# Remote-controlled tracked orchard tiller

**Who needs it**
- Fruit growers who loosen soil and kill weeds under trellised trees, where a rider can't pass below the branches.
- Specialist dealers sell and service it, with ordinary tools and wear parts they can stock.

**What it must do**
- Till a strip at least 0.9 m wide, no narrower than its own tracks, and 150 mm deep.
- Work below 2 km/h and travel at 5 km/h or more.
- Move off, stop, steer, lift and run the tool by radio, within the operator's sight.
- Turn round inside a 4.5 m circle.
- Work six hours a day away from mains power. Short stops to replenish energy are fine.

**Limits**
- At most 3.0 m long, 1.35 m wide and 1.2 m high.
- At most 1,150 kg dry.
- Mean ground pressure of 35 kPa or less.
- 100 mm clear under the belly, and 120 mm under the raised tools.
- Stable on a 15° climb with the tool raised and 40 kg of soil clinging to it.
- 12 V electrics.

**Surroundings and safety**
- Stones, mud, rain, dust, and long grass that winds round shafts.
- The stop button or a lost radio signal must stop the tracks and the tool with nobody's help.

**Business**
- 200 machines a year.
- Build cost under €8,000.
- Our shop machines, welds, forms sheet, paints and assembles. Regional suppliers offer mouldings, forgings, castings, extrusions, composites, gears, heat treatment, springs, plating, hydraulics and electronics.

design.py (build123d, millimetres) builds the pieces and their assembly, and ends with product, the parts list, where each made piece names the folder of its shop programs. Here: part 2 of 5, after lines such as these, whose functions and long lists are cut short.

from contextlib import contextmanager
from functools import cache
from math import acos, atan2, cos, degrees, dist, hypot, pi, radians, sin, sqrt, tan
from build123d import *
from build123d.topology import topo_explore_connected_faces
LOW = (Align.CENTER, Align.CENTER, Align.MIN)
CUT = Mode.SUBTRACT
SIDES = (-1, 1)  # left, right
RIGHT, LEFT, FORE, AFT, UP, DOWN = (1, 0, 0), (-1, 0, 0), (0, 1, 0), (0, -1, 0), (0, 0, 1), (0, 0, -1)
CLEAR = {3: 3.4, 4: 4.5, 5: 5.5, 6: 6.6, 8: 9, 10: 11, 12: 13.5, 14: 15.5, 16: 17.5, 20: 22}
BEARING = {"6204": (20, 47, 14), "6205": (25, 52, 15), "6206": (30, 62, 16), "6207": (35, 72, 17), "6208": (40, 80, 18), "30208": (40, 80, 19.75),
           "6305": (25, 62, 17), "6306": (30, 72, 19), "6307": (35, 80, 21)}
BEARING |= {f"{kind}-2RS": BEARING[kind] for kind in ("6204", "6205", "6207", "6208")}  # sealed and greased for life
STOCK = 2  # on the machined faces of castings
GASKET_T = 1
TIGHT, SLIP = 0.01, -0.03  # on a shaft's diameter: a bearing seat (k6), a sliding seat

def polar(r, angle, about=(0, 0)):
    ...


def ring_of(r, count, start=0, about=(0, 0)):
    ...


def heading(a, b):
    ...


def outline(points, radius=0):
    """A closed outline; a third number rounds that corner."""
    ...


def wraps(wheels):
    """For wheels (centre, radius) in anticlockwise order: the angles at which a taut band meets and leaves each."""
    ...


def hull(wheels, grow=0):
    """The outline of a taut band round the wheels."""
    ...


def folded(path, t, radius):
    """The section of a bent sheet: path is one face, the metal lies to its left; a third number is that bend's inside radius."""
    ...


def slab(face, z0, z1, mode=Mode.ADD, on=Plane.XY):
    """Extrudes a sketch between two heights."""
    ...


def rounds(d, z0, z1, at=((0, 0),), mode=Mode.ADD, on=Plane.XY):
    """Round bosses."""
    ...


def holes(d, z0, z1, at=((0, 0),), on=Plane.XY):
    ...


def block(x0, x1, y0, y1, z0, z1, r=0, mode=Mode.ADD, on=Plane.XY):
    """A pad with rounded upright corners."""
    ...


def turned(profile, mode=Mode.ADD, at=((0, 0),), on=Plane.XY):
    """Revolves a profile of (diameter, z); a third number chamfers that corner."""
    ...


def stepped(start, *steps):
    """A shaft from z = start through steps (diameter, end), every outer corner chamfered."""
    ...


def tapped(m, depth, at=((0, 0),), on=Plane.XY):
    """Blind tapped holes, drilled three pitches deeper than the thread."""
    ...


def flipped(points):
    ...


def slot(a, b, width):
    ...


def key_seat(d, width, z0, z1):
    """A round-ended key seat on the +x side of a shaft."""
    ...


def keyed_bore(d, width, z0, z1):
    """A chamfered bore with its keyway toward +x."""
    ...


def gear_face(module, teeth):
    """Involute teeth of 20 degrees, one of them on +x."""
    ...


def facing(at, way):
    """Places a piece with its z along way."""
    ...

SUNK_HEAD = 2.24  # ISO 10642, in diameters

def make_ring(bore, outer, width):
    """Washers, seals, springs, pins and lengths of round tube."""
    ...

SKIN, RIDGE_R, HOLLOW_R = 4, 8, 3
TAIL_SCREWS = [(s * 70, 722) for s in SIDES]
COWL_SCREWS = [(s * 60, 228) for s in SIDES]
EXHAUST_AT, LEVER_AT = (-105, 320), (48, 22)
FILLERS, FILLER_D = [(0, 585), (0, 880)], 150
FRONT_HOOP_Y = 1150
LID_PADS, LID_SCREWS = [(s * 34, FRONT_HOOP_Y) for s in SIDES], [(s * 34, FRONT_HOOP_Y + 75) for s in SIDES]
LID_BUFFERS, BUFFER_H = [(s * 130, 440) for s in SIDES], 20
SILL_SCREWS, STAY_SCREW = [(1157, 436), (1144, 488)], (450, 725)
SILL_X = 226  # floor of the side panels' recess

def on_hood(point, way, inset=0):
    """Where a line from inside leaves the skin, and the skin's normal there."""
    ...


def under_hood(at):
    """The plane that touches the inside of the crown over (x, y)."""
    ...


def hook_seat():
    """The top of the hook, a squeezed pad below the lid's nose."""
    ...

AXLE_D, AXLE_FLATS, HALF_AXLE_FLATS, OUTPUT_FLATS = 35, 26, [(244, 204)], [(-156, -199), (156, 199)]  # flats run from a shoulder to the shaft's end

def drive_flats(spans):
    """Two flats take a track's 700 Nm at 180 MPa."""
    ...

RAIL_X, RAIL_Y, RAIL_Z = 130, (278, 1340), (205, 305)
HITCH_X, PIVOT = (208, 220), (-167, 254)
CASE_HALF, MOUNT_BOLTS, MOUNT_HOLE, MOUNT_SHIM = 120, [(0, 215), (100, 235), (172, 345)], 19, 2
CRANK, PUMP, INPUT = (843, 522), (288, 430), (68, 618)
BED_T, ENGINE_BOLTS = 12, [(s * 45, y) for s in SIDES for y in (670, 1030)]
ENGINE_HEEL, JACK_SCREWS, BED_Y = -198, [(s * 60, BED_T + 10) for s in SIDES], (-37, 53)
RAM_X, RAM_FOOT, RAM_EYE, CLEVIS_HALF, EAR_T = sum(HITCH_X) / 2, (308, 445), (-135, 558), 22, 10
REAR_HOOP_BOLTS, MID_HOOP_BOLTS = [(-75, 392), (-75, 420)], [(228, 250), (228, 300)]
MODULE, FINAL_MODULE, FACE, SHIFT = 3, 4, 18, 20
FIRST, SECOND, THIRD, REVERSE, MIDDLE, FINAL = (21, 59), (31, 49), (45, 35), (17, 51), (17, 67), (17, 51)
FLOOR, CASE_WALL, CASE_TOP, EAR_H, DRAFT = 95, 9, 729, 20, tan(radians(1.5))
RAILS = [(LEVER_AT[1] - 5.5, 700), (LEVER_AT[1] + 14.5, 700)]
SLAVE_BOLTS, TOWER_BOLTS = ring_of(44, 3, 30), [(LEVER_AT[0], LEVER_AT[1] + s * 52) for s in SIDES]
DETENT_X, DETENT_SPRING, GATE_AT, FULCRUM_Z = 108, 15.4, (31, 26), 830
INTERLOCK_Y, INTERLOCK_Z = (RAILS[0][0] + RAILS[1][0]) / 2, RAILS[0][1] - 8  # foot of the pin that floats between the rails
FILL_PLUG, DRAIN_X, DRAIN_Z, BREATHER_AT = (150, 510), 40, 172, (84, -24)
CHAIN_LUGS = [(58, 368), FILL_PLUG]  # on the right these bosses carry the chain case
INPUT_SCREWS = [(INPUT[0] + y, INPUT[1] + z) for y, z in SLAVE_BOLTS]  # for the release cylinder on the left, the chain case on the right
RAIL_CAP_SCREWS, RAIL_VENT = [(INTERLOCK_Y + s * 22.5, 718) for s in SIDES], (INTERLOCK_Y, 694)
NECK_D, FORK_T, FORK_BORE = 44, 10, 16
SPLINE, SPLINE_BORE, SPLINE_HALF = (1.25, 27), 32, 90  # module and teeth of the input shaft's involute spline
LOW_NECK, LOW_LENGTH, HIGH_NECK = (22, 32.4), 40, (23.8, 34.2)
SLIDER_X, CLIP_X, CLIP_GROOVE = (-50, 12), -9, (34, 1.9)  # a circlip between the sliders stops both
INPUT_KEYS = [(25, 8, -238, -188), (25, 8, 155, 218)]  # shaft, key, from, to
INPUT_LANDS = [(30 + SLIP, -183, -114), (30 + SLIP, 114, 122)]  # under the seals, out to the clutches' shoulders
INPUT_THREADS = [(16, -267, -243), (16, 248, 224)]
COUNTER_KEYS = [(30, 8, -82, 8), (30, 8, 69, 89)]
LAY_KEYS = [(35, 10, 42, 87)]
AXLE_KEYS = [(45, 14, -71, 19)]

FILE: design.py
def make_input_shaft():
    """The belts' 3 kN bend it by 112 MPa at the left bearing."""
    (land, left, left_seat), (_, right_seat, right) = INPUT_LANDS
    (groove, wide), tip = CLIP_GROOVE, SPLINE[0] * (SPLINE[1] + 2)
    with BuildPart() as shaft:
        stepped(INPUT_THREADS[0][1], (16, -240), (25 + SLIP, left), (land, left_seat), (30 + TIGHT, right_seat), (land, right), (25 + SLIP, 221), INPUT_THREADS[1][:2])
        slab(gear_face(*SPLINE), -SPLINE_HALF, SPLINE_HALF)
        turned([(groove, CLIP_X - wide / 2), (tip + 1, CLIP_X - wide / 2), (tip + 1, CLIP_X + wide / 2), (groove, CLIP_X + wide / 2)], CUT)
        for seat in INPUT_KEYS:
            key_seat(*seat)
    return shaft.part


def make_countershaft():
    with BuildPart() as shaft:
        stepped(-110, (25 + TIGHT, -90), (30 + SLIP, 10), (43, 68), (30 + SLIP, 90), (25 + TIGHT, 110))
        slab(gear_face(MODULE, MIDDLE[0]), 37, 67)
        for seat in COUNTER_KEYS:
            key_seat(*seat)
    return shaft.part


def make_layshaft():
    with BuildPart() as shaft:
        stepped(-111, (30 + TIGHT, -FLOOR), (39, -22), (44, 40), (35 + SLIP, 90), (30 + TIGHT, 111))
        slab(gear_face(FINAL_MODULE, FINAL[0]), -22, 22)
        for seat in LAY_KEYS:
            key_seat(*seat)
    return shaft.part


def make_output_shaft():
    with BuildPart() as shaft:
        stepped(-199, (AXLE_D + SLIP, -124), (40 + SLIP, -113), (40 + TIGHT, -FLOOR), (45 + SLIP, 20), (52, FLOOR), (40 + TIGHT, 113), (40 + SLIP, 124), (AXLE_D + SLIP, 199))
        drive_flats(OUTPUT_FLATS)
        for seat in AXLE_KEYS:
            key_seat(*seat)
    return shaft.part


RAIL_D, RAIL_HALF, RAIL_SHIFTS, RAIL_PITCH = 15.95, 136, (SHIFT, 0), RAILS[1][0] - RAILS[0][0]
FORK_X = [x + sum(neck) / 2 for x, neck in zip(SLIDER_X, (LOW_NECK, HIGH_NECK))]
GATE_X, GATE_HALF = LEVER_AT[0] - SHIFT, 6.15  # the notch for the lever's finger, in neutral


def make_shift_rail():
    """One groove on the left for the interlock pin, three on the right for the detent."""
    d, places = RAIL_D, [(-DETENT_X, 2.3)] + [(DETENT_X + k * SHIFT, 2) for k in (-1, 0, 1)]
    grooves = [p for z, deep in places for p in ((d, z - 1.2 - deep), (d - 2 * deep, z - 1.2), (d - 2 * deep, z + 1.2), (d, z + 1.2 + deep))]
    with BuildPart() as rail:
        turned([(0, -RAIL_HALF), (d, -RAIL_HALF, 1), *grooves, (d, RAIL_HALF, 1), (0, RAIL_HALF)])
        block(-1, 9, -9, 9, GATE_X - GATE_HALF, GATE_X + GATE_HALF, mode=CUT)
        holes(4, -9, 9, [(0, x - shift) for x, shift in zip(FORK_X, RAIL_SHIFTS)], Plane.YZ)
    return rail.part


def make_fork(reach, neighbour, up, bore=FORK_BORE):
    """The rail is at the origin, the gear's neck at x = reach. The eye is open toward the neighbouring rail, for the lever's finger."""
    jaw, eye = NECK_D / 2 + 0.5, Plane(Rot(0, 0, neighbour))
    with BuildPart() as fork:
        slab(outline([(4, -8.5), (reach - 52, -8.5), (reach - 20, -33, 15), (reach + 10, -33, 4), (reach + 10, 33, 4), (reach - 20, 33, 15), (reach - 52, 8.5), (4, 8.5)]), 0, FORK_T)
        rounds(28, 0, FORK_T)
        slab(slot((reach, 0), (reach + 40, 0), 2 * jaw), 0, FORK_T, CUT)
        slab(slot((RAIL_PITCH, 0), (RAIL_PITCH, 20 * up), 26), 0, FORK_T, CUT, eye)
        holes(bore, 0, FORK_T)
        holes(4, -15, 0, [(0, FORK_T / 2)], Plane(eye.location * Plane.YZ.location))
    return fork.part


RAIL_CAP, CAP_MITRE, CAP_RISE, CAP_POCKET = (35, 45, 49.5), 25, 6.5, (17, 38)  # height, depth, mean length; its middle over the rails


def make_rail_cap():
    """Covers the ends of both rails; the pocket drains and breathes through the gearbox's wall."""
    high, deep, length = RAIL_CAP
    lean = high / 2 * tan(radians(CAP_MITRE))
    with BuildPart() as cap:
        slab(outline([(-high / 2, lean - length / 2), (high / 2, -lean - length / 2), (high / 2, lean + length / 2), (-high / 2, length / 2 - lean)]), -deep / 2, deep / 2, on=Plane.XZ)
        slab(slot((-CAP_RISE, -RAIL_PITCH / 2), (-CAP_RISE, RAIL_PITCH / 2), CAP_POCKET[0]), deep / 2 - CAP_POCKET[1], deep / 2, CUT, Plane.XZ)
        holes(CLEAR[5], -deep / 2, deep / 2, [(z - RAILS[0][1] - CAP_RISE, y - INTERLOCK_Y) for y, z in RAIL_CAP_SCREWS], Plane.XZ)
    return cap.part


def make_tower_base():
    with BuildPart() as base:
        block(2, CASE_HALF, LEVER_AT[1] - 64, LEVER_AT[1] + 64, 0, 6, 12)
        holes(52, 0, 6, [(GATE_AT[0] + 3, GATE_AT[1])])
        holes(CLEAR[8], 0, 6, TOWER_BOLTS)
        holes(10, 0, 6, [BREATHER_AT])
    return base.part


def make_tower_cap():
    with BuildPart() as cap:
        turned([(26, -8), (83, -8), (83, -2, 1), (44, 5), (29.95, 5, 0.5), (29.95, -5), (26, -5)])
    return cap.part


def make_lever_ball(outer):
    """The rings of a GEH15 spherical plain bearing."""
    with BuildPart() as ring:
        if outer:
            Cylinder(15, 10)
            Sphere(12.55, mode=CUT)
        else:
            Sphere(12.5)
            Box(30, 30, 16, mode=Mode.INTERSECT)
            holes(15, -8, 8)
    return ring.part


KNOB_Z = 1024


def make_gear_lever():
    knob = KNOB_Z - FULCRUM_Z
    with BuildPart() as lever:
        stepped(-85, (14, -12), (15.02, -9.1), (14.3, -8), (15.02, 8), (18, knob - 42), (13, knob - 17), (10, knob + 2))
        turned([(0, -136), (9, -136), (12, -131), (12, -129), (9, -124), (9, -118), (12, -85), (0, -85)])
    return lever.part


def make_knob():
    with BuildPart() as knob:
        Sphere(20)
        holes(40, -20, -17)
        holes(10.5, -17, -12)
        holes(10, -12, 6)
    return knob.part


# ---------------------------------------------------------------- engine, belts and clutch
GROOVES, PUMP_GROOVE = (232, 213, 194), 175  # distances to the left of the middle
GROOVE_HALF, GROOVE_DEPTH, BELT_H, FLANK = 8.1, 17.5, 13, tan(radians(17))  # ISO 4183 section SPB
ENGINE_PULLEY_D, CLUTCH_PULLEY_D, PULLEY_FACE, FLYWHEEL_FACE = 122, 194, 245, 163
COVER_SCREWS, PACK_SCREWS, FLYWHEEL_SCREWS = ring_of(72.5, 6, 10), ring_of(59, 6, 25), ring_of(27, 3)
PACK_D, PACK_SEAT, PACK_HUB = 132, 190, -INPUT_LANDS[0][1]
RELEASE_STROKE, FREE_PLAY, THRUST_FACE, RELEASE_BORE = 6, 1, 172, (32, 51)
BELT_GUIDE, GUIDE_X = (575, 458), (206, 248)


def vee_grooves(d, places):
    foot = GROOVE_HALF - GROOVE_DEPTH * FLANK
    return [p for z in sorted(places) for p in ((d, z - GROOVE_HALF), (d - 2 * GROOVE_DEPTH, z - foot), (d - 2 * GROOVE_DEPTH, z + foot), (d, z + GROOVE_HALF))]


def make_engine_pulley():
    d = ENGINE_PULLEY_D
    with BuildPart() as pulley:
        turned([(30, FLYWHEEL_FACE, 0.5), (d, FLYWHEEL_FACE, 1), *vee_grooves(d, [*GROOVES, PUMP_GROOVE]), (d, 253, 2), (76, 253, 2), (76, 178), (30, 178)])
        holes(CLEAR[10], FLYWHEEL_FACE, 178, FLYWHEEL_SCREWS)
    return pulley.part


def make_pump_pulley():
    d = ENGINE_PULLEY_D
    with BuildPart() as pulley:
        turned([(0, 150), (44, 150, 1), (44, 163), (d, 163, 1), *vee_grooves(d, [PUMP_GROOVE]), (d, 187, 1), (0, 187)])
        keyed_bore(18, 6, 150, 187)
    return pulley.part


def make_clutch_pulley():
    d = CLUTCH_PULLEY_D
    with BuildPart() as pulley:
        turned([(102, 182, 1), (d, 182, 1), *vee_grooves(d, GROOVES), (d, PULLEY_FACE, 1), (PACK_D, PULLEY_FACE, 1), (PACK_D, PACK_SEAT), (102, PACK_SEAT)])
        holes(CLEAR[6], 182, PACK_SEAT, PACK_SCREWS)
        tapped(6, 14, COVER_SCREWS, Plane.XY.offset(PULLEY_FACE))
    return pulley.part


def clutch_cover_casting(stock):
    with BuildPart() as cover:
        turned([(0, -stock), (206 + 2 * stock, -stock), (206 + 1.7 * stock, 4.5), (203, 8), (190, 8), (186, 6), (128, 6), (52, 11), (46, 31, 3), (0, 31)])
        rib = Solid.make_loft([(Plane.YZ.offset(x) * outline([(-4.5, 5), (4.5, 5), (2.5, high), (-2.5, high)])).outer_wire() for x, high in ((22, 25), (84, 7.5))], ruled=True)
        with PolarLocations(0, 3, 40):
            add(rib)
    return cover.part


def make_clutch_cover():
    with BuildPart() as cover:
        add(clutch_cover_casting(STOCK))
        rounds(206, 0, 40, mode=Mode.INTERSECT)
        holes(32, 0, 25)
        holes(CLEAR[6], 0, 8, COVER_SCREWS)
    return cover.part


def make_clutch_pack():
    """The drum, which turns with the pulley on a bearing round the hub. Its plates and diaphragm spring aren't drawn"""
    with BuildPart() as pack:
        turned([(62.2, 184), (100, 184, 1), (100, PACK_SEAT), (PACK_D - 0.1, PACK_SEAT, 1), (PACK_D - 0.1, PULLEY_FACE), (44.1, PULLEY_FACE), (44.1, 225.1), (60.1, 225.1), (60.1, 204.9),
                (44.1, 204.9), (44.1, 200), (68.2, 200), (68.2, 191), (62.2, 191)])
        holes(6, PACK_SEAT, PACK_SEAT + 12, PACK_SCREWS)
    return pack.part


def make_clutch_hub():
    with BuildPart() as hub:
        turned([(0, PACK_HUB), (44, PACK_HUB), (44, 205), (60, 205), (60, 225), (44, 225), (44, PULLEY_FACE - 1), (0, PULLEY_FACE - 1)])
        keyed_bore(25, 8, PACK_HUB, PULLEY_FACE - 1)
    return hub.part


def make_clutch_sleeve():
    """Pushed into the drum, it lifts the spring off the plates."""
    with BuildPart() as sleeve:
        turned([(34, THRUST_FACE), (62, THRUST_FACE, 1), (62, 191), (68, 191), (68, 195), (48, 195), (48, THRUST_FACE + 4), (34, THRUST_FACE + 4)])
    return sleeve.part


def make_release_cylinder():
    inner, outer = RELEASE_BORE
    with BuildPart() as body:
        slab(hull([(at, 8) for at in flipped(SLAVE_BOLTS)[::-1]]), 0, 8)
        rounds(62, 0, 36)
        turned([(0, 0), (inner, 0), (inner, 10), (outer, 10), (outer, 36), (0, 36)], CUT)
        holes(CLEAR[6], 0, 8, flipped(SLAVE_BOLTS))
    return body.part


def make_guide_post():
    with BuildPart() as post:
        slab(folded([(-GUIDE_X[0], BELT_GUIDE[1] + 12), (-GUIDE_X[0], 385), (-RAIL_X - BAR_T, 315), (-RAIL_X - BAR_T, 240)], BAR_T, BAR_R), -15, 15, on=Plane.XZ)
        holes(10, -GUIDE_X[0], 0, [(0, BELT_GUIDE[1])], Plane.YZ)
    return post.part


def make_belt_guide():
    with BuildPart() as guide:
        block(-15, 15, -14, 64, 0, 4, 6)
        holes(CLEAR[10], 0, 4)
    return guide.part


def make_belt(far, d):
    wheels, narrow = [(far, d / 2), (CRANK, ENGINE_PULLEY_D / 2)], GROOVE_HALF - BELT_H * FLANK
    with BuildPart() as belt:
        slab(hull(wheels, 0.5), -GROOVE_HALF, GROOVE_HALF)
        add(Solid.make_loft([(Pos(0, 0, z) * hull(wheels, g)).outer_wire() for z, g in ((-GROOVE_HALF, 0), (-narrow, -BELT_H), (narrow, -BELT_H), (GROOVE_HALF, 0))], ruled=True), mode=CUT)
    return belt.part


GOVERNOR = (70, 70)  # x, z of the rod that sets the engine's speed


def make_engine():
    """Horizontal single-cylinder diesel with its starter."""
    foot = RAIL_Z[1] + BED_T - CRANK[1]
    with BuildPart() as engine:
        slab(outline([(-150, foot + 20), (160, foot + 20), (160, foot + 75), (205, -80, 40), (205, 120, 30), (-360, 120), (-360, -85), (-150, -95, 20)]), -88, 112, on=Plane.YZ)  # crankcase and cylinder
        block(-80, 100, ENGINE_HEEL, 212, foot, foot + 20, 10)
        holes(CLEAR[14], foot, foot + 20, [(x, y - CRANK[0]) for x, y in ENGINE_BOLTS])
        block(-70, 95, -85, 95, 360, 440, 14, on=Plane.XZ)  # head
        block(-45, 75, -60, 70, 440, 500, 25, on=Plane.XZ)  # rocker cover
        slab(hull([((0, 0), 80), ((-90, -20), 55), ((110, 40), 60)][::-1]), 112, 126, on=Plane.YZ)  # timing cover
        rounds(150, -99, -88, on=Plane.YZ)  # main bearing housing
        holes(70.1, -99, 100, on=Plane.YZ)
        rounds(84, -95, 90, [(232, -70)], on=Plane.YZ)  # starter
        rounds(44, -60, 50, [(226, -12)], on=Plane.YZ)
        holes(10.1, -205, -150, [GOVERNOR], Plane.XZ)
    return engine.part


def make_crankshaft():
    with BuildPart() as crank:
        turned([(0, -99.8), (70, -99.8), (70, 99.2), (380, 99.2, 3), (380, FLYWHEEL_FACE - 2, 3), (300, FLYWHEEL_FACE - 2), (290, 135), (140, 135), (130, FLYWHEEL_FACE),
                (29.95, FLYWHEEL_FACE), (29.95, FLYWHEEL_FACE + 8, 1), (0, FLYWHEEL_FACE + 8)])
        holes(10, FLYWHEEL_FACE - 20, FLYWHEEL_FACE, FLYWHEEL_SCREWS)
    return crank.part


FAN_AT, DUCT_D, DUCT_WALL, DUCT_X, DUCT_MITRE, DUCT_SCREWS = (FILLERS[0][1], 741), 180, 1.5, (135, 247), 7, (-20, 90, 200)


def round_duct(angle, r):
    return Rot(0, 0, angle) * facing((r, 0, DUCT_X[0] + 13), RIGHT)


def duct_mouth():
    return Pos(0, 0, DUCT_X[1]) * Rot(-DUCT_MITRE, 0, 0)


def make_fan_duct():
    """Leads the radiator's hot air out through the right panel; fresh air comes in by the open arches on both sides."""
    with BuildPart() as duct:
        rounds(DUCT_D, DUCT_X[0], DUCT_X[1] + 20)
        holes(DUCT_D - 2 * DUCT_WALL, DUCT_X[0], DUCT_X[1] + 20)
        split(bisect_by=Plane(duct_mouth()), keep=Keep.BOTTOM)
        for angle in DUCT_SCREWS:
            holes(CLEAR[5], -4, 1, on=Plane(round_duct(angle, DUCT_D / 2)))
    return duct.part


def make_grille():
    clear, pitch, bar = DUCT_D / 2 - 10, 12, 2.5
    with BuildPart() as grille:
        rounds(DUCT_D, 0, 2)
        for y in range(-6 * pitch, 7 * pitch, pitch):
            half = round(sqrt(clear**2 - y**2)) - 6
            slab(slot((-half, y), (half, y), pitch - bar), 0, 2, CUT)
    return grille.part


def make_radiator():
    fan, ring = Plane.YZ.shift_origin((0, 0, FAN_AT[1] - CRANK[1] - 120)), DUCT_D - 2 * DUCT_WALL - 0.4
    with BuildPart() as radiator:
        block(-120, 120, -95, 95, 0, 205, 12)
        for z in range(30, 180, 14):
            block(-120, -112, -78, 78, z, z + 7, mode=CUT)
        turned([(ring, 120), (ring, 160), (160, 160), (160, 126), (70, 126), (70, 168), (0, 168), (0, 120)], on=fan)
        for angle in DUCT_SCREWS:
            holes(5, 79, ring, on=Plane(fan.location * round_duct(angle, 0)))
        turned([(0, 205), (44, 205), (44, 222), (68, 222), (68, 236, 3), (0, 236)])
    return radiator.part


def make_fuel_tank():
    with BuildPart() as tank:
        block(-95, 126, -190, 200, 0, 180)
        fillet(tank.edges(), 28)
        turned([(0, 180), (56, 180), (56, 195), (80, 195), (80, 215, 4), (0, 215)])
    return tank.part


def make_air_cleaner():
    with BuildPart() as cleaner:
        turned([(0, 0), (50, 0), (50, 60), (120, 70), (120, 190), (128, 190), (128, 215, 10), (0, 215)])
    return cleaner.part


def make_silencer():
    """Lagged. The elbow is a heat shield; the pipe inside it blows 20 degrees upward, clear of the hood. The origin is on the pipe's axis, level with the crankshaft."""
    bend, pipe = Axis((-55, 0, 365), AFT), Pos(0, 0, 365) * (Circle(20) - Circle(18)).face()
    with BuildPart() as silencer:
        turned([(0, 110), (108, 110, 10), (108, 320, 10), (62, 320), (62, 365), (52, 365), (52, 300), (0, 300)])
        revolve(silencer.faces().sort_by(Axis.Z)[-1], bend, 96)
        extrude(pipe, 65, dir=DOWN)
        revolve(pipe, bend, 70)
        extrude(pipe.rotate(bend, 70), 22)
        rounds(44, 20, 110, [(0, 20)])
        block(-22, 22, 10, 145, 18, 62, 10)
        block(22, 35, 90, 158, 5, 75)  # flange on the head
    return silencer.part


# ---------------------------------------------------------------- tiller
# Its pieces are drawn level, about the lift pivot; it stands raised by RAISED degrees.
RAISED, LIFT_RANGE = 16, 42
TILLER = Pos(0, *PIVOT) * Rot(-RAISED, 0, 0)
TILL_HALF, PLATE_T, COVER_T = 550, 6, 3
TILL_MODULE, TILL_TEETH, TILL_FACE = 4, (17, 52, 52, 45), 36
TILL_SHAFTS = [(-TILL_MODULE * (sum(TILL_TEETH[:k + 1]) - (TILL_TEETH[0] + TILL_TEETH[k]) / 2), 0) for k in range(4)]
ROTOR = TILL_SHAFTS[-1]
TUBE_AT, TUBE_D, COVER_TOP = (-99, 195), 76, 268
COVER_PATH = [polar(TUBE_D / 2 + 0.28, 153, TUBE_AT), (-290, COVER_TOP), (-744, COVER_TOP), (-795, 163)]
COVER_R = 107
EDGE_BOLTS = [polar(53, a + b, TUBE_AT) for a in (8, 40, 118) for b in (0, 180)] + [(-310 - 115 * k, 252) for k in range(4)] + [(-724, 229), (-755, 166)]
END_BOLTS, END_CAP_SCREWS = ring_of(60, 6, 36), ring_of(42, 4, 13)
TILL_ROOM = [(TILL_SHAFTS[k], max(TILL_MODULE * (TILL_TEETH[k] + 2) / 2 + 5, 57)) for k in (0, 1, 2, 3, 2, 1)]
TILL_FLOOR, TILL_WALL, TILL_RIM, TILL_SEAT, TILL_BOSS = 24, 8, 18, 33, 65
RIM_PLATE, RIM_T = TILL_FLOOR, TILL_FLOOR - GASKET_T / 2  # as cut, and as ground flat after welding
TILL_BOLTS = [polar(TILL_ROOM[k][1] + TILL_RIM / 2, s * angle, TILL_SHAFTS[k]) for k, angle in ((0, 35), (1, 72), (2, 90), (3, 95), (3, 152)) for s in SIDES]
TILL_BOLTS += [(y, s * z) for y, z in ((-40, 90), (-230, 122), (-450, 115)) for s in SIDES]
TILL_DOWELS = [(-175, 122), (-310, -122)]
SHARE, SHARE_TIP, SHARE_RAKE, SHARE_EDGE, SHARE_LAND = (80, 100, 10), (-400, -228), 105, 30, 2
SHARE_SCREWS = [(s * (TILL_FLOOR - RIM_T / 2), 74) for s in SIDES]
HANGER_BOLTS, TILL_PLUGS = [(-80, 45), (-195, 70), (-195, -70)], [(-280, 75), (-100, -55)]
ARM_X, ARM_T, ARM_HOLES = HITCH_X[1] + 1, 15, [(-42, 60), (-72, 115)]
DISCS, DISC_T = (133, 325, 505), 8  # the inner blades pass the gear case's bolts by 13
BLADE_T, BLADE_R, BLADE_BEND, BLADE_FLAT, BLADE_TIP, BLADE_W, BLADE_SWEEP, EDGE_ANGLE = 6, 30, 70, 68, 50, 44, 20, 25
BLADE_RADII, BLADE_KNEE = (56, 84), (6, -17)
BLADE_AXIS = polar(-112, BLADE_SWEEP, BLADE_KNEE)
# ISO 606 10A-2, 40 over the pins and 4 more at the connecting link. In its oil bath it is rated 32 kW on 23 teeth at 1,350 rpm
CHAIN_X, CHAIN_TEETH, CHAIN_PITCH, CHAIN_W, CHAIN_ROWS, CHAIN_PLATE = 146, (23, 39), 15.875, 40, 18.11, 15
CHAIN_RADII = [CHAIN_PITCH / 2 / sin(pi / z) for z in CHAIN_TEETH]
CHAIN_PATH = list(zip((INPUT, PIVOT), CHAIN_RADII))


def level(point):
    """A point of the machine, in the tiller's own frame."""
    return polar(dist(PIVOT, point), heading(PIVOT, point) + RAISED)


def raised(point):
    return polar(hypot(*point), heading((0, 0), point) - RAISED, PIVOT)


FLAP_HINGE, SWIVEL, ROD_PIN, ROD_X = (-876, 603), (-879, 747), (-1158, 686), 392
SPARE_HOLE, TUBE_BOLT_X, TUBE_BOLT_WAY = (-905, 493), 265, 80
FLAP_HALF, FLAP_PATH = 543, [(-870, 616), (-1102, 616), (-1205, 652), (-1219, 615)]
ROD_SPAN, ROD_LENGTH, ROD_CLIPS = dist(ROD_PIN, SWIVEL), 376, (28, 369)


def make_end_plate():
    with BuildPart() as plate:
        slab(outline([(-62, COVER_TOP + 1, 40), (-745, COVER_TOP + 1, 111), (-801, 153, 100), (-835, 14, 8), (-612, -19, 12), (-590, -77, 55), (-400, -70, 60), (-22, 126, 30), (-12, 190, 40)]), 0, PLATE_T)
        holes(CLEAR[10], 0, PLATE_T, EDGE_BOLTS + [(ROTOR[0] + y, z) for y, z in END_BOLTS])
        holes(80.4, 0, PLATE_T, [ROTOR])
        holes(CLEAR[10], 0, PLATE_T, [level(SPARE_HOLE)])
        holes(12.3, 0, PLATE_T, [level(FLAP_HINGE)])
    return plate.part


def make_cover_rib():
    with BuildPart() as rib:
        slab(outline([(-62, COVER_TOP + 1, 40), (-745, COVER_TOP + 1, 111), (-801, 153), (-795, 120, 10), (-755, 120, 10), (-690, 230, 60), (-220, 230, 40), (-140, 128, 40), (-30, 128, 40), (-18, 190, 40)]), 0, PLATE_T)
        holes(CLEAR[10], 0, PLATE_T, EDGE_BOLTS)
        holes(TUBE_D + 0.4, 0, PLATE_T, [TUBE_AT])
        holes(12.3, 0, PLATE_T, [level(FLAP_HINGE)])
    return rib.part


def make_cover():
    with BuildPart() as cover:
        slab(folded(COVER_PATH, COVER_T, COVER_R), PLATE_T - TILL_HALF, TILL_HALF - PLATE_T, on=Plane.YZ)
    return cover.part


def make_cross_tube():
    with BuildPart() as tube:
        add(make_ring(TUBE_D - 10, TUBE_D, 2 * TILL_HALF - 2))
        holes(10, 0, TUBE_D, [(0, TILL_HALF - 1 + s * TUBE_BOLT_X) for s in SIDES], Plane.YZ)
    return tube.part


def make_lift_arm():
    y, z = TUBE_AT
    with BuildPart() as arm:
        slab(outline([(-22, -36, 30), (50, -36, 30), (y + 52, z - 4, 4), (y - 52, z - 4, 4), (y - 52, z - 40, 30)]), 0, ARM_T)
        holes(TUBE_D + 0.4, 0, ARM_T, [TUBE_AT])
        holes(32, 0, ARM_T)
        holes(8, 0, ARM_T, ARM_HOLES)  # for the boring and welding jigs
    return arm.part


def make_case_hanger():
    y, z = TUBE_AT
    with BuildPart() as hanger:
        slab(outline([(-220, -94, 16), (-175, -94, 16), (-55, 30, 16), (y + 52, z - 4, 4), (y - 58, z - 4, 4), (-220, 90, 30)]), 0, 10)
        holes(TUBE_D + 0.4, 0, 10, [TUBE_AT])
        holes(CLEAR[12], 0, 10, HANGER_BOLTS)
    return hanger.part


def make_ram_ear():
    with BuildPart() as ear:
        slab(hull([(TUBE_AT, 42), (level(RAM_EYE), 27)]), 0, EAR_T)
        holes(TUBE_D + 0.4, 0, EAR_T, [TUBE_AT])
        slab(Pos(*TUBE_AT) * Rot(0, 0, heading(TUBE_AT, level(RAM_EYE))) * outline([(-60, -60), (18, -60), (18, 60), (-60, 60)]), 0, EAR_T, CUT)
        holes(25.3, 0, EAR_T, [level(RAM_EYE)])
    return ear.part


def make_pivot_pin():
    with BuildPart() as pin:
        stepped(HITCH_X[0] - 22, (20, HITCH_X[1]), (24.92, ARM_X + ARM_T + 0.5), (42, ARM_X + ARM_T + 8))
        for s in SIDES:
            block(*sorted((s * 18, s * 22)), -22, 22, ARM_X + ARM_T, ARM_X + ARM_T + 8, mode=CUT)
    return pin.part


def make_pivot_boss():
    with BuildPart() as boss:
        add(make_ring(20, 48, 22))
        holes(8, 0, 25, [(0, 11)], Plane.YZ)  # for the screw that locks the pin
    return boss.part


CLEVIS_GRIP, CLEVIS_HEAD, CLEVIS_THREAD = CLEVIS_HALF + 0.5, 6, (20, 52, 25)  # the nut is tight on the pin's shoulder, and leaves the ears free


def make_clevis_pin():
    top = -CLEVIS_HALF - CLEVIS_HEAD
    with BuildPart() as pin:
        stepped(top, (36, -CLEVIS_HALF), (24.95, CLEVIS_GRIP), CLEVIS_THREAD[:2])
        for s in SIDES:
            block(*sorted((s * 15, s * 22)), -22, 22, top, -CLEVIS_HALF, mode=CUT)
    return pin.part


RAM_LENGTH = dist(RAM_FOOT, RAM_EYE)


def make_ram_barrel():
    jaw = (HITCH_X[1] - HITCH_X[0]) / 2 + 0.3
    with BuildPart() as barrel:
        turned([(0, 40), (60, 40, 4), (60, 342, 4), (28.1, 342), (28.1, 300), (50, 300), (50, 70), (0, 70)], on=Plane.YZ)
        slab(hull([((0, 0), 23), ((40, 0), 16)]), -CLEVIS_HALF, CLEVIS_HALF)
        block(-30, 40, -30, 30, -jaw, jaw, mode=CUT)
        holes(25.1, -CLEVIS_HALF, CLEVIS_HALF)
        rounds(22, 26, 44, [(60, 0), (130, 0), (315, 0)], on=Plane.XZ)  # M14 x 1.5 ports
        rounds(10, 130, 315, [(-36, 0)], on=Plane.YZ)  # pipe to the rod end
    return barrel.part


def make_ram_rod():
    eye = CLEVIS_HALF - EAR_T - 0.3
    with BuildPart() as rod:
        turned([(0, 70), (49.9, 70), (49.9, 100), (28, 100), (28, RAM_LENGTH - 18), (0, RAM_LENGTH - 18)], on=Plane.YZ)
        for s in SIDES:
            block(RAM_LENGTH - 45, RAM_LENGTH, -15, 15, *sorted((s * eye, s * 15)), mode=CUT)
        rounds(46, -eye, eye, [(RAM_LENGTH, 0)])
        holes(25.1, -eye, eye, [(RAM_LENGTH, 0)])
    return rod.part


# The gear case is welded up from plate, since a casting of its length is beyond the mill's travel
TILL_SEATS = [(TILL_SHAFTS[0], "6307", 55), (ROTOR, "30208", 62)]  # centre, bearing, seal
SPIGOT = 14  # a bearing boss's spigot, over the bearing's diameter


def make_case_side():
    with BuildPart() as side:
        slab(hull(TILL_ROOM, TILL_RIM), 0, TILL_WALL)
        for centre, bearing, _ in TILL_SEATS:
            holes(BEARING[bearing][1] + SPIGOT + 0.2, 0, TILL_WALL, [centre])
        holes(25, 0, TILL_WALL, TILL_SHAFTS[1:3])
        holes(CLEAR[8], 0, TILL_WALL, TILL_BOLTS)
        holes(12, 0, TILL_WALL, TILL_PLUGS)
    return side.part


def on_share(behind):
    """The share's plane, y up from its edge."""
    return Plane((*polar(behind, SHARE_RAKE + 90, SHARE_TIP), 0), DOWN, (*polar(1, SHARE_RAKE - 90), 0))


def make_case_rim(thick=RIM_T):
    """Its keel carries the share."""
    seat = on_share(SHARE[2])
    toe, throat = (tuple(seat.from_local_coords((0, run)))[:2] for run in (24, 112))
    with BuildPart() as rim:
        slab(hull(TILL_ROOM, TILL_RIM) - hull(TILL_ROOM), 0, thick)
        slab(outline([(*toe, 3), throat, (-560, -108)]), 0, thick)
        holes(CLEAR[8], 0, thick, TILL_BOLTS)
        holes(8, 0, thick, TILL_DOWELS)
        if thick == RIM_T:
            tapped(10, 17, [(-RIM_T / 2, SHARE_SCREWS[0][1])], seat)
    return rim.part


def make_case_gasket():
    with BuildPart() as gasket:
        slab(hull(TILL_ROOM, TILL_RIM) - hull(TILL_ROOM), 0, GASKET_T)
        holes(CLEAR[8], 0, GASKET_T, TILL_BOLTS + TILL_DOWELS)
    return gasket.part


def make_share(finished=True):
    """Breaks the strip that the blades leave under the gear case, 26 deeper than the case runs."""
    wide, long, t = SHARE
    rise = (t - SHARE_LAND) * finished
    edge = [(rise / tan(radians(SHARE_EDGE)), t), (0, t - rise)] if finished else [(0, t)]
    with BuildPart() as share:
        slab(outline([(0, 0), (long, 0), (long, t), *edge]), -wide / 2, wide / 2, on=Plane.YZ)
        if finished:
            turned([(0, 0), (CLEAR[10], 0), (CLEAR[10], t - (10 * SUNK_HEAD - CLEAR[10]) / 2), (10 * SUNK_HEAD, t), (0, t)], CUT, SHARE_SCREWS)
    return share.part


def make_bearing_boss(bearing, seal):
    _, outer, width = BEARING[bearing]
    face, spigot = TILL_FLOOR + TILL_WALL, outer + SPIGOT
    with BuildPart() as boss:
        turned([(outer, TILL_FLOOR, 0.5), (spigot, TILL_FLOOR, 1), (spigot, face), (spigot + 8, face), (spigot + 8, TILL_BOSS, 2), (seal, TILL_BOSS, 0.5),
                (seal, TILL_SEAT + width), (outer, TILL_SEAT + width)])
    return boss.part


PIN_BOSS = (25, 44, 6)  # bore, diameter, height
IDLER_SEAT, IDLER_WINDOW, IDLER_WINDOWS = BEARING["6305"][1], 40, ring_of(66, 6, 22)


def make_tiller_idler():
    half, seat = TILL_FACE / 2, IDLER_SEAT
    with BuildPart() as gear:
        slab(gear_face(TILL_MODULE, TILL_TEETH[1]), -half, half)
        turned([(0, -half), (seat + 1, -half), (seat, 0.5 - half), (seat, -3), (seat - 6, -3), (seat - 6, 3), (seat, 3), (seat, half - 0.5), (seat + 1, half), (0, half)], CUT)
        holes(IDLER_WINDOW, -half, half, IDLER_WINDOWS)
    return gear.part


def make_idler_pin():
    end, seat = TILL_FLOOR + TILL_WALL + 1, 3 + BEARING["6305"][2]
    with BuildPart() as pin:
        stepped(-end, (25 + SLIP, -seat), (25 + TIGHT, -3), (32, 3), (25 + TIGHT, seat), (25 + SLIP, end))
    return pin.part


DRIVE_KEYS, ROTOR_KEYS = [(30, 8, 85, 141)], [(40, 12, -134, -71), (45, 14, -28, 28), (40, 12, 71, 134)]
HUB_X, CROSS_BOLT_X, ROTOR_TUBE = 68, 87, (100, 522)
WHEEL_HUB, WHEEL_HUB_D, DRIVE_THREAD, PINION_HALF = (84, 146), 55, (16, 168, 145), TILL_FACE // 2 + 2
DRIVE_LAND = (35 + SLIP, TILL_SEAT + BEARING[TILL_SEATS[0][1]][2], WHEEL_HUB[0])
ROTOR_LANDS = [(40 + SLIP, -136, -53), (40 + SLIP, 53, 136)]


def make_drive_shaft():
    land, seat, shoulder = DRIVE_LAND
    with BuildPart() as shaft:
        stepped(-seat, (35 + TIGHT, -TILL_SEAT), (46, TILL_SEAT), (35 + TIGHT, seat), (land, shoulder), (30 + SLIP, WHEEL_HUB[1] - 3.5), DRIVE_THREAD[:2])
        slab(gear_face(TILL_MODULE, TILL_TEETH[0]), -PINION_HALF, PINION_HALF)
        key_seat(*DRIVE_KEYS[0])
    return shaft.part


def make_rotor_shaft():
    land, seat, end = ROTOR_LANDS[1]
    with BuildPart() as shaft:
        stepped(-end, (land, -seat), (40 + TIGHT, -30), (45 + SLIP, 30), (40 + TIGHT, seat), (land, end))
        for key in ROTOR_KEYS:
            key_seat(*key)
        holes(10.5, -21, 21, [(0, s * CROSS_BOLT_X) for s in SIDES], Plane.XZ)
    return shaft.part


def make_rotor_hub():
    with BuildPart() as hub:
        turned([(0, HUB_X), (70, HUB_X, 1), (70, ROTOR_TUBE[0], 1), (57.7, ROTOR_TUBE[0]), (57.7, 140, 1), (0, 140)])
        keyed_bore(40.1, 12, HUB_X, 140)
        holes(10.5, -36, 36, [(0, CROSS_BOLT_X)], Plane.XZ)
    return hub.part


END_NOSE, END_SEAT, END_FACE = TILL_HALF - 12, TILL_HALF + 12, TILL_HALF + 30
GUARD_T, GUARD_DEPTH = 4, 21


def make_wrap_guard(over):
    """A cup that turns with the rotor, 1.5 clear of the housing; it keeps grass and soil off the seal."""
    inner, outer = over + 3, over + 3 + 2 * GUARD_T
    with BuildPart() as guard:
        turned([(70.2, 0), (outer, 0, 1), (outer, GUARD_DEPTH, 0.5), (inner, GUARD_DEPTH, 0.5), (inner, GUARD_T), (70.2, GUARD_T)])
    return guard.part


def make_rotor_stub():
    with BuildPart() as stub:
        stepped(ROTOR_TUBE[1] - 28, (57.7, ROTOR_TUBE[1]), (70, ROTOR_TUBE[1] + 8), (45, END_SEAT), (35 + TIGHT, END_SEAT + 17))
    return stub.part


def make_blade_disc():
    with BuildPart() as disc:
        rounds(200, 0, DISC_T)
        holes(70.4, 0, DISC_T)
        holes(CLEAR[10], 0, DISC_T, [p for r in BLADE_RADII for p in ring_of(r, 4)])
    return disc.part


BLADE_CORNER = BLADE_FLAT + (BLADE_R + BLADE_T) * tan(radians(BLADE_BEND / 2))
EDGE_LAND = 1.5

def make_blade(hand, ground=True):
    """The cutting edge lies along y = 0; the tip is bent toward +z, or toward -z in the other hand."""
    along = lambda r, off: polar(off, BLADE_SWEEP + 90, polar(r, BLADE_SWEEP, BLADE_AXIS))
    tip = polar(BLADE_CORNER - BLADE_FLAT + BLADE_TIP, BLADE_BEND, (BLADE_CORNER, 0))
    rise = BLADE_T - EDGE_LAND
    bevel = Solid.extrude(Plane.YZ.offset(-200) * outline([(-rise / tan(radians(EDGE_ANGLE)), 0), (1, 0), (1, rise + tan(radians(EDGE_ANGLE)))]), (400, 0, 0))
    with BuildPart() as blade:
        slab(folded([(-80, 0), (BLADE_CORNER, 0), tip], BLADE_T, BLADE_R), 0, 70, on=Plane.XZ)
        slab(outline([(*along(42, 17), 4), (*along(42, -17), 4), (*along(86, -17), 0), (BLADE_FLAT - 20, -BLADE_W), (140, -BLADE_W), (140, 0), (3, 0, 60)]), 0, 100, Mode.INTERSECT)
        holes(CLEAR[10], 0, BLADE_T, [along(r, 0) for r in BLADE_RADII])
        if ground:
            add([bevel, Pos(BLADE_CORNER, 0, 0) * Rot(0, -BLADE_BEND, 0) * bevel], mode=CUT)
        if hand < 0:
            mirror(about=Plane.XY, mode=Mode.REPLACE)
    return blade.part


def make_end_housing():
    face = TILL_HALF + PLATE_T
    with BuildPart() as housing:
        turned([(62, END_NOSE, 0.5), (80, END_NOSE, 1), (80, face), (144, face, 0.5), (144, face + 8, 1.5), (96, face + 8), (96, END_FACE, 1), (72, END_FACE, 0.5), (72, END_SEAT), (62, END_SEAT)])
        holes(CLEAR[10], face, face + 8, ring_of(hypot(*END_BOLTS[0]), 6))
        tapped(5, 10, END_CAP_SCREWS, Plane.XY.offset(END_FACE))
    return housing.part


def make_end_gasket():
    with BuildPart() as gasket:
        add(make_ring(72, 96, GASKET_T))
        holes(CLEAR[5], 0, GASKET_T, END_CAP_SCREWS)
    return gasket.part


def make_end_cap():
    with BuildPart() as cap:
        turned([(0, 0), (96, 0, 0.5), (96, 7, 1), (70, 7), (70, 13, 2), (0, 13)])
        holes(CLEAR[5], 0, 7, END_CAP_SCREWS)
    return cap.part


def chain_wheel(k):
    """Two rows of teeth on a drum."""
    r = CHAIN_RADII[k]
    for x in (CHAIN_X + s * CHAIN_ROWS / 2 for s in SIDES):
        rounds(2 * r + 8, x - 4.3, x + 4.3)
    holes(10.4, CHAIN_X - 14, CHAIN_X + 14, ring_of(r, CHAIN_TEETH[k]))
    holes(13.6, CHAIN_X - 14, CHAIN_X + 14, ring_of(r + 4, CHAIN_TEETH[k]))
    rounds(2 * r - CHAIN_PLATE, CHAIN_X - 16, CHAIN_X + 16)


def make_chain_wheel():
    with BuildPart() as wheel:
        chain_wheel(1)
        rounds(WHEEL_HUB_D, *WHEEL_HUB)
        holes(150, WHEEL_HUB[1], CHAIN_X + 16)
        keyed_bore(30, 8, *WHEEL_HUB)
    return wheel.part


def make_chain():
    """The links are drawn as one taut band as wide as the connecting link, without the 3 mm of slack that the slipper takes up"""
    with BuildPart() as chain:
        slab(hull(CHAIN_PATH, CHAIN_PLATE / 2) - hull(CHAIN_PATH, -CHAIN_PLATE / 2), -CHAIN_W / 2, CHAIN_W / 2 + 4)
        for s in SIDES:
            slab(hull(CHAIN_PATH, 5), s * CHAIN_ROWS / 2 - 4.7, s * CHAIN_ROWS / 2 + 4.7, CUT)
    return chain.part


# The chain runs in an oil bath. Its case hangs on the gearbox, and parts through the lift's axis so that the tiller can come off
BATH_X, BATH_T, BATH_RADII, BATH_JOINT, FLANGE_T = (CASE_HALF, 176), 3, (73, 119), 30, 6
BATH_HALF, BATH_MIDDLE = (BATH_X[1] - BATH_X[0]) / 2 - BATH_T, sum(BATH_X) / 2
TIGHT_SIDE, SLACK_SIDE = (angle % 360 for angle in wraps(list(zip((INPUT, PIVOT), BATH_RADII)))[0])
JOINT_SLANT = radians(SLACK_SIDE - BATH_JOINT - 90)
JOINT_ENDS = (-(BATH_RADII[1] - BATH_T) / cos(JOINT_SLANT), BATH_RADII[1] - BATH_T)
JOINT_SCREWS = [(s * 36, v) for s in SIDES for v in (-66, 66)] + [(s * 20, v) for s in SIDES for v in (-139, 128)]
GLAND_D, FLANGE_WAIST, CLUTCH_D, CLUTCH_SEAL = 72, 35, 110, (130, 12)
BATH_BOSS, BATH_FILLER, SLIPPER_RUN, SLIPPER_T = (10, 22, 10), 30, 120, 5.5
BATH_PLUGS = [(PIVOT[0] + y, PIVOT[1] + z) for y, z in ((-62, -72), (-15, -108))]  # level, drain


def bath_path(cap):
    """The outside of the case's rim, or of its cap's, anticlockwise from flange to flange; a third number is an inside radius."""
    r, bottom, flange = BATH_RADII[1], BATH_JOINT + 270, (GASKET_T / 2 + FLANGE_T) * (-1 if cap else 1)
    corner = lambda a, b, radius: (*polar(r / cos(radians(b - a) / 2), (a + b) / 2, PIVOT), radius)
    low = polar(flange, BATH_JOINT, polar(r, bottom, PIVOT))
    high = polar((r - BATH_T * cap) * tan(JOINT_SLANT) + flange / cos(JOINT_SLANT), SLACK_SIDE - 90, polar(r, SLACK_SIDE, PIVOT))
    if cap:
        return [high, corner(SLACK_SIDE, (SLACK_SIDE + bottom) / 2, 100), corner((SLACK_SIDE + bottom) / 2, bottom, 100), low]
    peak = polar(BATH_RADII[0] / cos(radians(SLACK_SIDE - heading(PIVOT, INPUT))), heading(PIVOT, INPUT), INPUT)
    return [low, corner(bottom, TIGHT_SIDE, 60), (*peak, BATH_RADII[0] - BATH_T), high]


def on_bath(run, out=0):
    """A place on the rim behind the chain's slack run."""
    return facing((BATH_MIDDLE, *polar(run, SLACK_SIDE + 90, polar(BATH_RADII[0] + out, SLACK_SIDE, INPUT))), (0, *polar(1, SLACK_SIDE)))


def on_bath_joint(z):
    return facing((BATH_MIDDLE, *polar(z, BATH_JOINT, PIVOT)), (0, *polar(1, BATH_JOINT)))


def make_bath_rim(cap):
    with BuildPart() as rim:
        slab(folded(bath_path(cap), BATH_T, BATH_T), BATH_X[0] + BATH_T, BATH_X[1] - BATH_T, on=Plane.YZ)
        for run in () if cap else (BATH_FILLER, SLIPPER_RUN):
            holes(CLEAR[10], -BATH_T, 0, on=Plane(on_bath(run)))
    return rim.part


def make_bath_side(cap, inner):
    corners = [(*p[:2], p[2] + BATH_T) if len(p) > 2 else p for p in bath_path(cap)]
    if cap:
        corners[0] = polar(BATH_T * tan(JOINT_SLANT), SLACK_SIDE - 90, corners[0])
    with BuildPart() as side:
        slab(outline(corners), 0, BATH_T)
        if inner:
            holes(GLAND_D - 2, 0, BATH_T, [PIVOT])
        if inner and not cap:
            for lug in CHAIN_LUGS:
                slab(hull([(lug, 14), (polar(-70, TIGHT_SIDE, lug), 30)]), 0, BATH_T)
            holes(CLEAR[12], 0, BATH_T, CHAIN_LUGS)
            holes(50, 0, BATH_T, [INPUT])
            holes(CLEAR[6], 0, BATH_T, INPUT_SCREWS)
        if not inner:
            holes(CLEAR[10] if cap else CLUTCH_SEAL[0] + 6.2, 0, BATH_T, BATH_PLUGS if cap else [INPUT])
    return side.part


def make_bath_flange(t, hole):
    """Also the gasket. It is open on one side for the gland, and waisted to pass the pivot's boss."""
    (top, bottom), wide = JOINT_ENDS, 44
    waist = [(wide, top - 23, 8), (wide, -55, 4), (FLANGE_WAIST, -46, 4), (FLANGE_WAIST, 46, 4), (wide, 55, 4), (wide, bottom + 20, 8)]
    with BuildPart() as flange:
        slab(outline(waist + [(-x, y, r) for x, y, r in waist[::-1]]), 0, t)
        block(-BATH_HALF, BATH_HALF, top, bottom, 0, t, mode=CUT)
        block(-wide, 0, 1 - GLAND_D / 2, GLAND_D / 2 - 1, 0, t, mode=CUT)
        holes(hole, 0, t, JOINT_SCREWS)
    return flange.part


def make_seal_ring():
    bore, width = CLUTCH_SEAL
    with BuildPart() as ring:
        turned([(bore, 0), (bore + 6, 0, 0.5), (bore + 6, BATH_T), (bore + 12, BATH_T), (bore + 12, width + 1, 0.5), (bore, width + 1, 1)])
    return ring.part


def make_gland():
    """Its groove takes the flanges and the inner wall."""
    groove = FLANGE_WAIST - BATH_HALF
    with BuildPart() as gland:
        turned([(WHEEL_HUB_D, -4), (GLAND_D + 8, -4, 1), (GLAND_D + 8, 0), (GLAND_D, 0), (GLAND_D, groove), (GLAND_D + 8, groove), (GLAND_D + 8, groove + 4, 1), (WHEEL_HUB_D, groove + 4)])
    return gland.part


def make_slipper():
    with BuildPart() as slipper:
        slab(outline([(-25, 0), (-25, -2), (-10, -SLIPPER_T, 30), (10, -SLIPPER_T, 30), (25, -2), (25, 0)]), -23, 23, on=Plane.YZ)
        rounds(10, 0, 60)
        slab(outline(ring_of(2.9, 6)), 54, 60, CUT)
    return slipper.part


CLUTCH_HUB, CLUTCH_TEETH, CLUTCH_COIL = (INPUT_LANDS[1][2], 226), 196, (210.3, 238)


def make_rotor_clutch_wheel():
    with BuildPart() as armature:
        chain_wheel(0)
        turned([(0, 160), (90, 160), (90, 172), (CLUTCH_D, 172), (CLUTCH_D, CLUTCH_TEETH - 0.3), (0, CLUTCH_TEETH - 0.3)])
        holes(40.1, CLUTCH_HUB[0], CLUTCH_TEETH)
    return armature.part


def make_rotor_clutch_hub():
    (start, end), back = CLUTCH_HUB, CLUTCH_COIL[0] - 0.3
    with BuildPart() as hub:
        turned([(0, start), (46, start), (46, CHAIN_X - 16.2), (40, CHAIN_X - 16.2), (40, CLUTCH_TEETH), (CLUTCH_D, CLUTCH_TEETH), (CLUTCH_D, back), (40, back), (40, end), (0, end)])
        keyed_bore(25, 8, start, end)
    return hub.part


COIL_BOLT, COIL_SCREWS, STAY_T = (REAR_HOOP_BOLTS[0][0], INPUT[1]), ring_of(38, 2), 4


def make_rotor_clutch_coil():
    with BuildPart() as coil:
        turned([(40.1, CLUTCH_COIL[0]), (CLUTCH_D - 2, CLUTCH_COIL[0]), (CLUTCH_D - 2, CLUTCH_COIL[1], 2), (40.1, CLUTCH_COIL[1])])
        holes(6, CLUTCH_COIL[1] - 10, CLUTCH_COIL[1], COIL_SCREWS)
    return coil.part


def make_coil_stay():
    arm = (COIL_BOLT[0] - INPUT[0], 0)
    with BuildPart() as stay:
        slab(hull([((0, 0), 48), (arm, 14)]), 0, STAY_T)
        holes(50, 0, STAY_T)
        holes(CLEAR[6], 0, STAY_T, COIL_SCREWS)
        holes(CLEAR[8], 0, STAY_T, [arm])
    return stay.part


def make_flap():
    with BuildPart() as flap:
        slab(folded(FLAP_PATH, COVER_T, COVER_T), -FLAP_HALF, FLAP_HALF, on=Plane.YZ)
    return flap.part


def on_flap(run, above=0):
    """A point over the flap's rising part."""
    slope = heading(FLAP_PATH[1], FLAP_PATH[2])
    return polar(above, slope - 90, polar(run, slope, FLAP_PATH[1]))


def make_flap_cheek():
    under = FLAP_PATH[0][1] - COVER_T
    with BuildPart() as cheek:
        slab(outline([(-892, under), (FLAP_PATH[1][0] - 0.5, under), on_flap(101, -COVER_T), (-1212, 616), (-1114, 546, 20), (-1001, 588, 60), (-892, under - 10)]), 0, COVER_T)
    return cheek.part


def make_flap_ear():
    with BuildPart() as ear:
        slab(hull([(ROD_PIN, 14), (on_flap(62, -10), 25)]), 0, PLATE_T)
        slab(outline([on_flap(0), on_flap(120), on_flap(120, -50), on_flap(0, -50)]), 0, PLATE_T, CUT)
        holes(12.3, 0, PLATE_T, [ROD_PIN])
    return ear.part


def make_cover_ear():
    outer = COVER_R + COVER_T
    centre = (COVER_PATH[2][0] + outer * tan(radians(heading(COVER_PATH[3], COVER_PATH[2]) / 2)), COVER_TOP - outer)
    with BuildPart() as ear:
        slab(hull([(level(SWIVEL), 19), (polar(outer - 22, 135, centre), 30)]), 0, PLATE_T)
        slab(outline([COVER_PATH[1], (*COVER_PATH[2], outer), COVER_PATH[3], ROTOR]), 0, PLATE_T, CUT)
        holes(26.3, 0, PLATE_T, [level(SWIVEL)])
    return ear.part


HINGE_PIN_X = TILL_HALF + PLATE_T + 2.3


def make_hinge_rod():
    with BuildPart() as rod:
        rounds(12, -HINGE_PIN_X - 6.7, HINGE_PIN_X + 6.7)
        holes(4, -7, 7, [(0, s * HINGE_PIN_X) for s in SIDES], Plane.XZ)
    return rod.part


def make_swivel():
    with BuildPart() as swivel:
        stepped(-21, (26, 21))
        holes(18, -14, 14, on=Plane.YZ)
    return swivel.part


SLEEVE = (-62, 18)


def make_rod_sleeve():
    with BuildPart() as sleeve:
        turned([(14.5, SLEEVE[0]), (26, SLEEVE[0], 0.5), (26, SLEEVE[0] + 3), (20, SLEEVE[0] + 3), (20, -13), (18.03, -13), (18.03, SLEEVE[1], 0.5), (14.5, SLEEVE[1])])
    return sleeve.part


def make_spring_rod():
    with BuildPart() as rod:
        rounds(14, 11, ROD_LENGTH)
        holes(4, -8, 8, [(0, z) for z in ROD_CLIPS], Plane.YZ)
    return rod.part


def make_r_clip():
    """The straight leg lies along x through a rod of 14."""
    with BuildPart() as clip:
        with BuildLine() as wire:
            FilletPolyline((24, 0), (-38, 0), (-38, -18), (-22, -18), (-14, -2), (0, -10.5), (12, -4), (24, -12), radius=6)
        with BuildSketch(Plane.YZ.offset(24)):
            Circle(1.8)
        sweep(path=wire.wire())
    return clip.part


# ---------------------------------------------------------------- hood frame, hydraulics and electrics
BAR_T, BAR_R, PAD_T = 6, 12, 6
SHELF_Z, BOX_AT, BOX = 666, (0, -165), (240, 150, 66)
SHELF_BOLTS = [(s * 100, REAR_HOOP_BOLTS[0][0]) for s in SIDES]
BOX_FEET, BOX_CORNERS = [(s * 128, t * 50) for s in SIDES for t in SIDES], [(s * 113, t * 68) for s in SIDES for t in SIDES]
BOARD, BOARD_AT, BOARD_TOP = (170, 120), (-20, 0), 15.6
BOARD_HOLES = [(s * 80, t * 55) for s in SIDES for t in SIDES]
BOARD_PLUGS = {"supply": (76, 40), "outputs": (76, 0), "stop": (-22, 48), "receiver": (-66, -48)}
GLANDS = [(-40, 40), (0, 40), (40, 40)]  # y, z in the box's right wall
TANK_Y, TANK_Z, TANK_X = (420, 820), (305, 570), (RAIL_X + PLATE_T, 238)
TANK_STEP = (210, 440, 480)  # beside the track the tank stands 35 back from its edge
TANK_PATH = [(TANK_X[0], TANK_Z[0]), (TANK_STEP[0], TANK_Z[0]), TANK_STEP[:2], (TANK_X[1], TANK_STEP[2]), (TANK_X[1], TANK_Z[1]), (TANK_X[0], TANK_Z[1])]
SOCKET_AT, SOCKET_SCREWS = (192, REAR_HOOP_BOLTS[0][0], SHELF_Z), [(s * 21, 0) for s in SIDES]
VALVES_AT, THROTTLE_AT, FUSES_AT = (530, 612), (690, 600), (880, 560)
BATTERY_HALF, BATTERY_W, BATTERY_H = 121, 175, 172  # EN 50342 size L2: 242 x 175, 190 over the posts
BATTERY_Y, BATTERY_PLAY, TRAY_HALF, STRAP_X, STRAP_GAP = 1262, 0.5, 96, 140, 4


def hoop_top(screws):
    point, normal = on_hood((*screws[1], 700), UP, SKIN)
    return round(point.Z - PAD_T + 1 - 9 * tan(acos(normal.Z)))


def rear_hoop_path():
    x, foot = CLUTCH_COIL[1], REAR_HOOP_BOLTS[0][1] - 14
    return [(x, foot), (x, SHELF_Z), (-x, SHELF_Z), (-x, foot)]


def arch_path(x, foot, top, bevel):
    return [(x, foot), (x, top - bevel), (x - bevel, top), (bevel - x, top), (-x, top - bevel), (-x, foot)]


def mid_hoop_path():
    return arch_path(RAIL_X + BAR_T, MID_HOOP_BOLTS[0][1] - 16, hoop_top(COWL_SCREWS), 50)


def front_hoop_path():
    return arch_path(SILL_X - SKIN - PAD_T, RAIL_Z[1], hoop_top(LID_PADS), 160)


def make_rear_hoop():
    with BuildPart() as hoop:
        slab(folded(rear_hoop_path(), BAR_T, BAR_R), -15, 15, on=Plane.XZ)
        holes(CLEAR[8], -250, 250, [(0, z) for _, z in REAR_HOOP_BOLTS], Plane.YZ)
        holes(CLEAR[8], 0, 250, [(0, COIL_BOLT[1])], Plane.YZ)
        holes(6, SHELF_Z - BAR_T, SHELF_Z, [(x, 0) for x, _ in SHELF_BOLTS])
        holes(4, SHELF_Z - BAR_T, SHELF_Z, [(SOCKET_AT[0] + x, y) for x, y in SOCKET_SCREWS])
    return hoop.part


def make_hoop_pad():
    """Sets the hoop's leg out past the lift cylinder."""
    (y, low), (_, high) = REAR_HOOP_BOLTS
    t = CLUTCH_COIL[1] - BAR_T - HITCH_X[1]
    with BuildPart() as pad:
        block(y - 12, y + 12, low - 11, high + 11, 0, t, 4)
        holes(CLEAR[8], 0, t, REAR_HOOP_BOLTS)
    return pad.part


def make_mid_hoop():
    with BuildPart() as hoop:
        slab(folded(mid_hoop_path(), BAR_T, BAR_R), -15, 15, on=Plane.XZ)
        holes(CLEAR[8], -250, 250, [(0, z) for _, z in MID_HOOP_BOLTS], Plane.YZ)
        holes(6, 800, 950, [(x, 0) for x, _ in COWL_SCREWS])
    return hoop.part


def make_front_hoop():
    with BuildPart() as hoop:
        slab(folded(front_hoop_path(), BAR_T, BAR_R), -20, 20, on=Plane.XZ)
        holes(6, -250, 250, [(y - FRONT_HOOP_Y, z) for y, z in SILL_SCREWS], Plane.YZ)
    return hoop.part


def stay_x():
    return round(on_hood((0, *STAY_SCREW), RIGHT, SKIN)[0].X - PAD_T + 0.5)


def make_panel_stay():
    inner, outer = RAIL_X + 2 * BAR_T, stay_x()
    with BuildPart() as stay:
        slab(folded([(inner, 190), (inner, 250), (outer, 340), (outer, STAY_SCREW[0] + 16)], BAR_T, BAR_R), -15, 15)
        holes(6, outer - BAR_T, outer, [(STAY_SCREW[0], 0)], Plane.YZ)
    return stay.part


def lid_seat_path():
    x, foot = stay_x() - BAR_T, STAY_SCREW[1] + 5
    top = round(under_hood(LID_BUFFERS[1]).offset(-BUFFER_H).origin.Z + 1)
    knee = top - 90 * tan(radians(50))
    return [(x, foot), (x, knee), (x - 90, top), (90 - x, top), (-x, knee), (-x, foot)]


def make_lid_seat():
    with BuildPart() as hoop:
        slab(folded(lid_seat_path(), BAR_T, BAR_R), -15, 15, on=Plane.XZ)
    return hoop.part


def make_lid_hook():
    """Slides back under the front hoop; the latches keep it there."""
    seat, under = hook_seat(), hoop_top(LID_PADS) - BAR_T
    knee, nose = (tuple(seat.from_local_coords((0, run)))[1:] for run in ((under - seat.origin.Z) / seat.y_dir.Z, 16))
    with BuildPart() as hook:
        slab(folded([nose, knee, (FRONT_HOOP_Y + 8, under), (FRONT_HOOP_Y - 14, under - 6)], 4, 4), -46, 46, on=Plane.YZ)
        holes(6, -4, 0, [(x, 0) for x, _ in LID_SCREWS], seat)
    return hook.part


def make_lid_buffer():
    with BuildPart() as buffer:
        turned([(0, -BUFFER_H), (10, -BUFFER_H, 2), (20, -6), (20, 0), (6, 0), (6, -8), (0, -8)])
    return buffer.part


def tail_y():
    return round(on_hood((TAIL_SCREWS[1][0], 0, TAIL_SCREWS[1][1]), AFT, SKIN)[0].Y + PAD_T - 0.5)


def make_shelf():
    with BuildPart() as shelf:
        slab(folded([(tail_y(), TAIL_SCREWS[0][1] + 11), (tail_y(), SHELF_Z), (-62, SHELF_Z)], 3, 3), -136, 136, on=Plane.YZ)
        holes(CLEAR[6], SHELF_Z, SHELF_Z + 3, SHELF_BOLTS)
        holes(CLEAR[5], SHELF_Z, SHELF_Z + 3, [(x, BOX_AT[1] + y) for x, y in BOX_FEET])
        holes(8.7, 200, 300, TAIL_SCREWS, Plane.XZ)
    return shelf.part


def make_control_box():
    w, d, h = BOX[0] / 2, BOX[1] / 2, BOX[2]
    posts = [(BOARD_AT[0] + x, y) for x, y in BOARD_HOLES]
    with BuildPart() as box:
        block(-w, w, -d, d, 0, h, 7)
        block(-w - 16, w + 16, -60, 60, 0, 3, 6)
        block(3 - w, w - 3, 3 - d, d - 3, 3, h, 4, CUT)
        holes(CLEAR[5], 0, 3, BOX_FEET)
        rounds(12, 3, h, BOX_CORNERS)
        holes(4, h - 12, h, BOX_CORNERS)
        rounds(7, 3, 11, posts)
        holes(3, 3, 11, posts)
        rounds(26, w, w + 16, GLANDS, on=Plane.YZ)
        holes(14, w - 3, w + 16, GLANDS, Plane.YZ)
    return box.part


def make_control_lid():
    with BuildPart() as lid:
        block(-BOX[0] / 2, BOX[0] / 2, -BOX[1] / 2, BOX[1] / 2, 0, 4, 7)
        holes(CLEAR[4], 0, 4, BOX_CORNERS)
    return lid.part


def make_relay_board():
    with BuildPart() as board:
        Box(*BOARD, 1.6, align=LOW)
        holes(3.2, 0, 1.6, BOARD_HOLES)
    return board.part


def make_receiver():
    with BuildPart() as receiver:
        block(-16, 16, -27, 27, 0, 16, 3)
        rounds(8, 16, 56, [(0, -20)])
    return receiver.part


def make_harness_connector(plug):
    with BuildPart() as half:
        if plug:
            turned([(0, 30), (32, 30, 1), (32, 46, 1), (26, 46), (18, 62), (0, 62)])
        else:
            block(-27, 27, -15, 15, 0, 5, 5)
            rounds(29, 5, 30)
            holes(CLEAR[4], 0, 5, SOCKET_SCREWS)
    return half.part


def unit_bolts(at, span):
    return [(at[0] + s * span, at[1]) for s in SIDES]


UNIT_BOLTS = {"valves": unit_bolts(VALVES_AT, 92), "throttle": unit_bolts(THROTTLE_AT, 32), "fuses": unit_bolts(FUSES_AT, 38)}
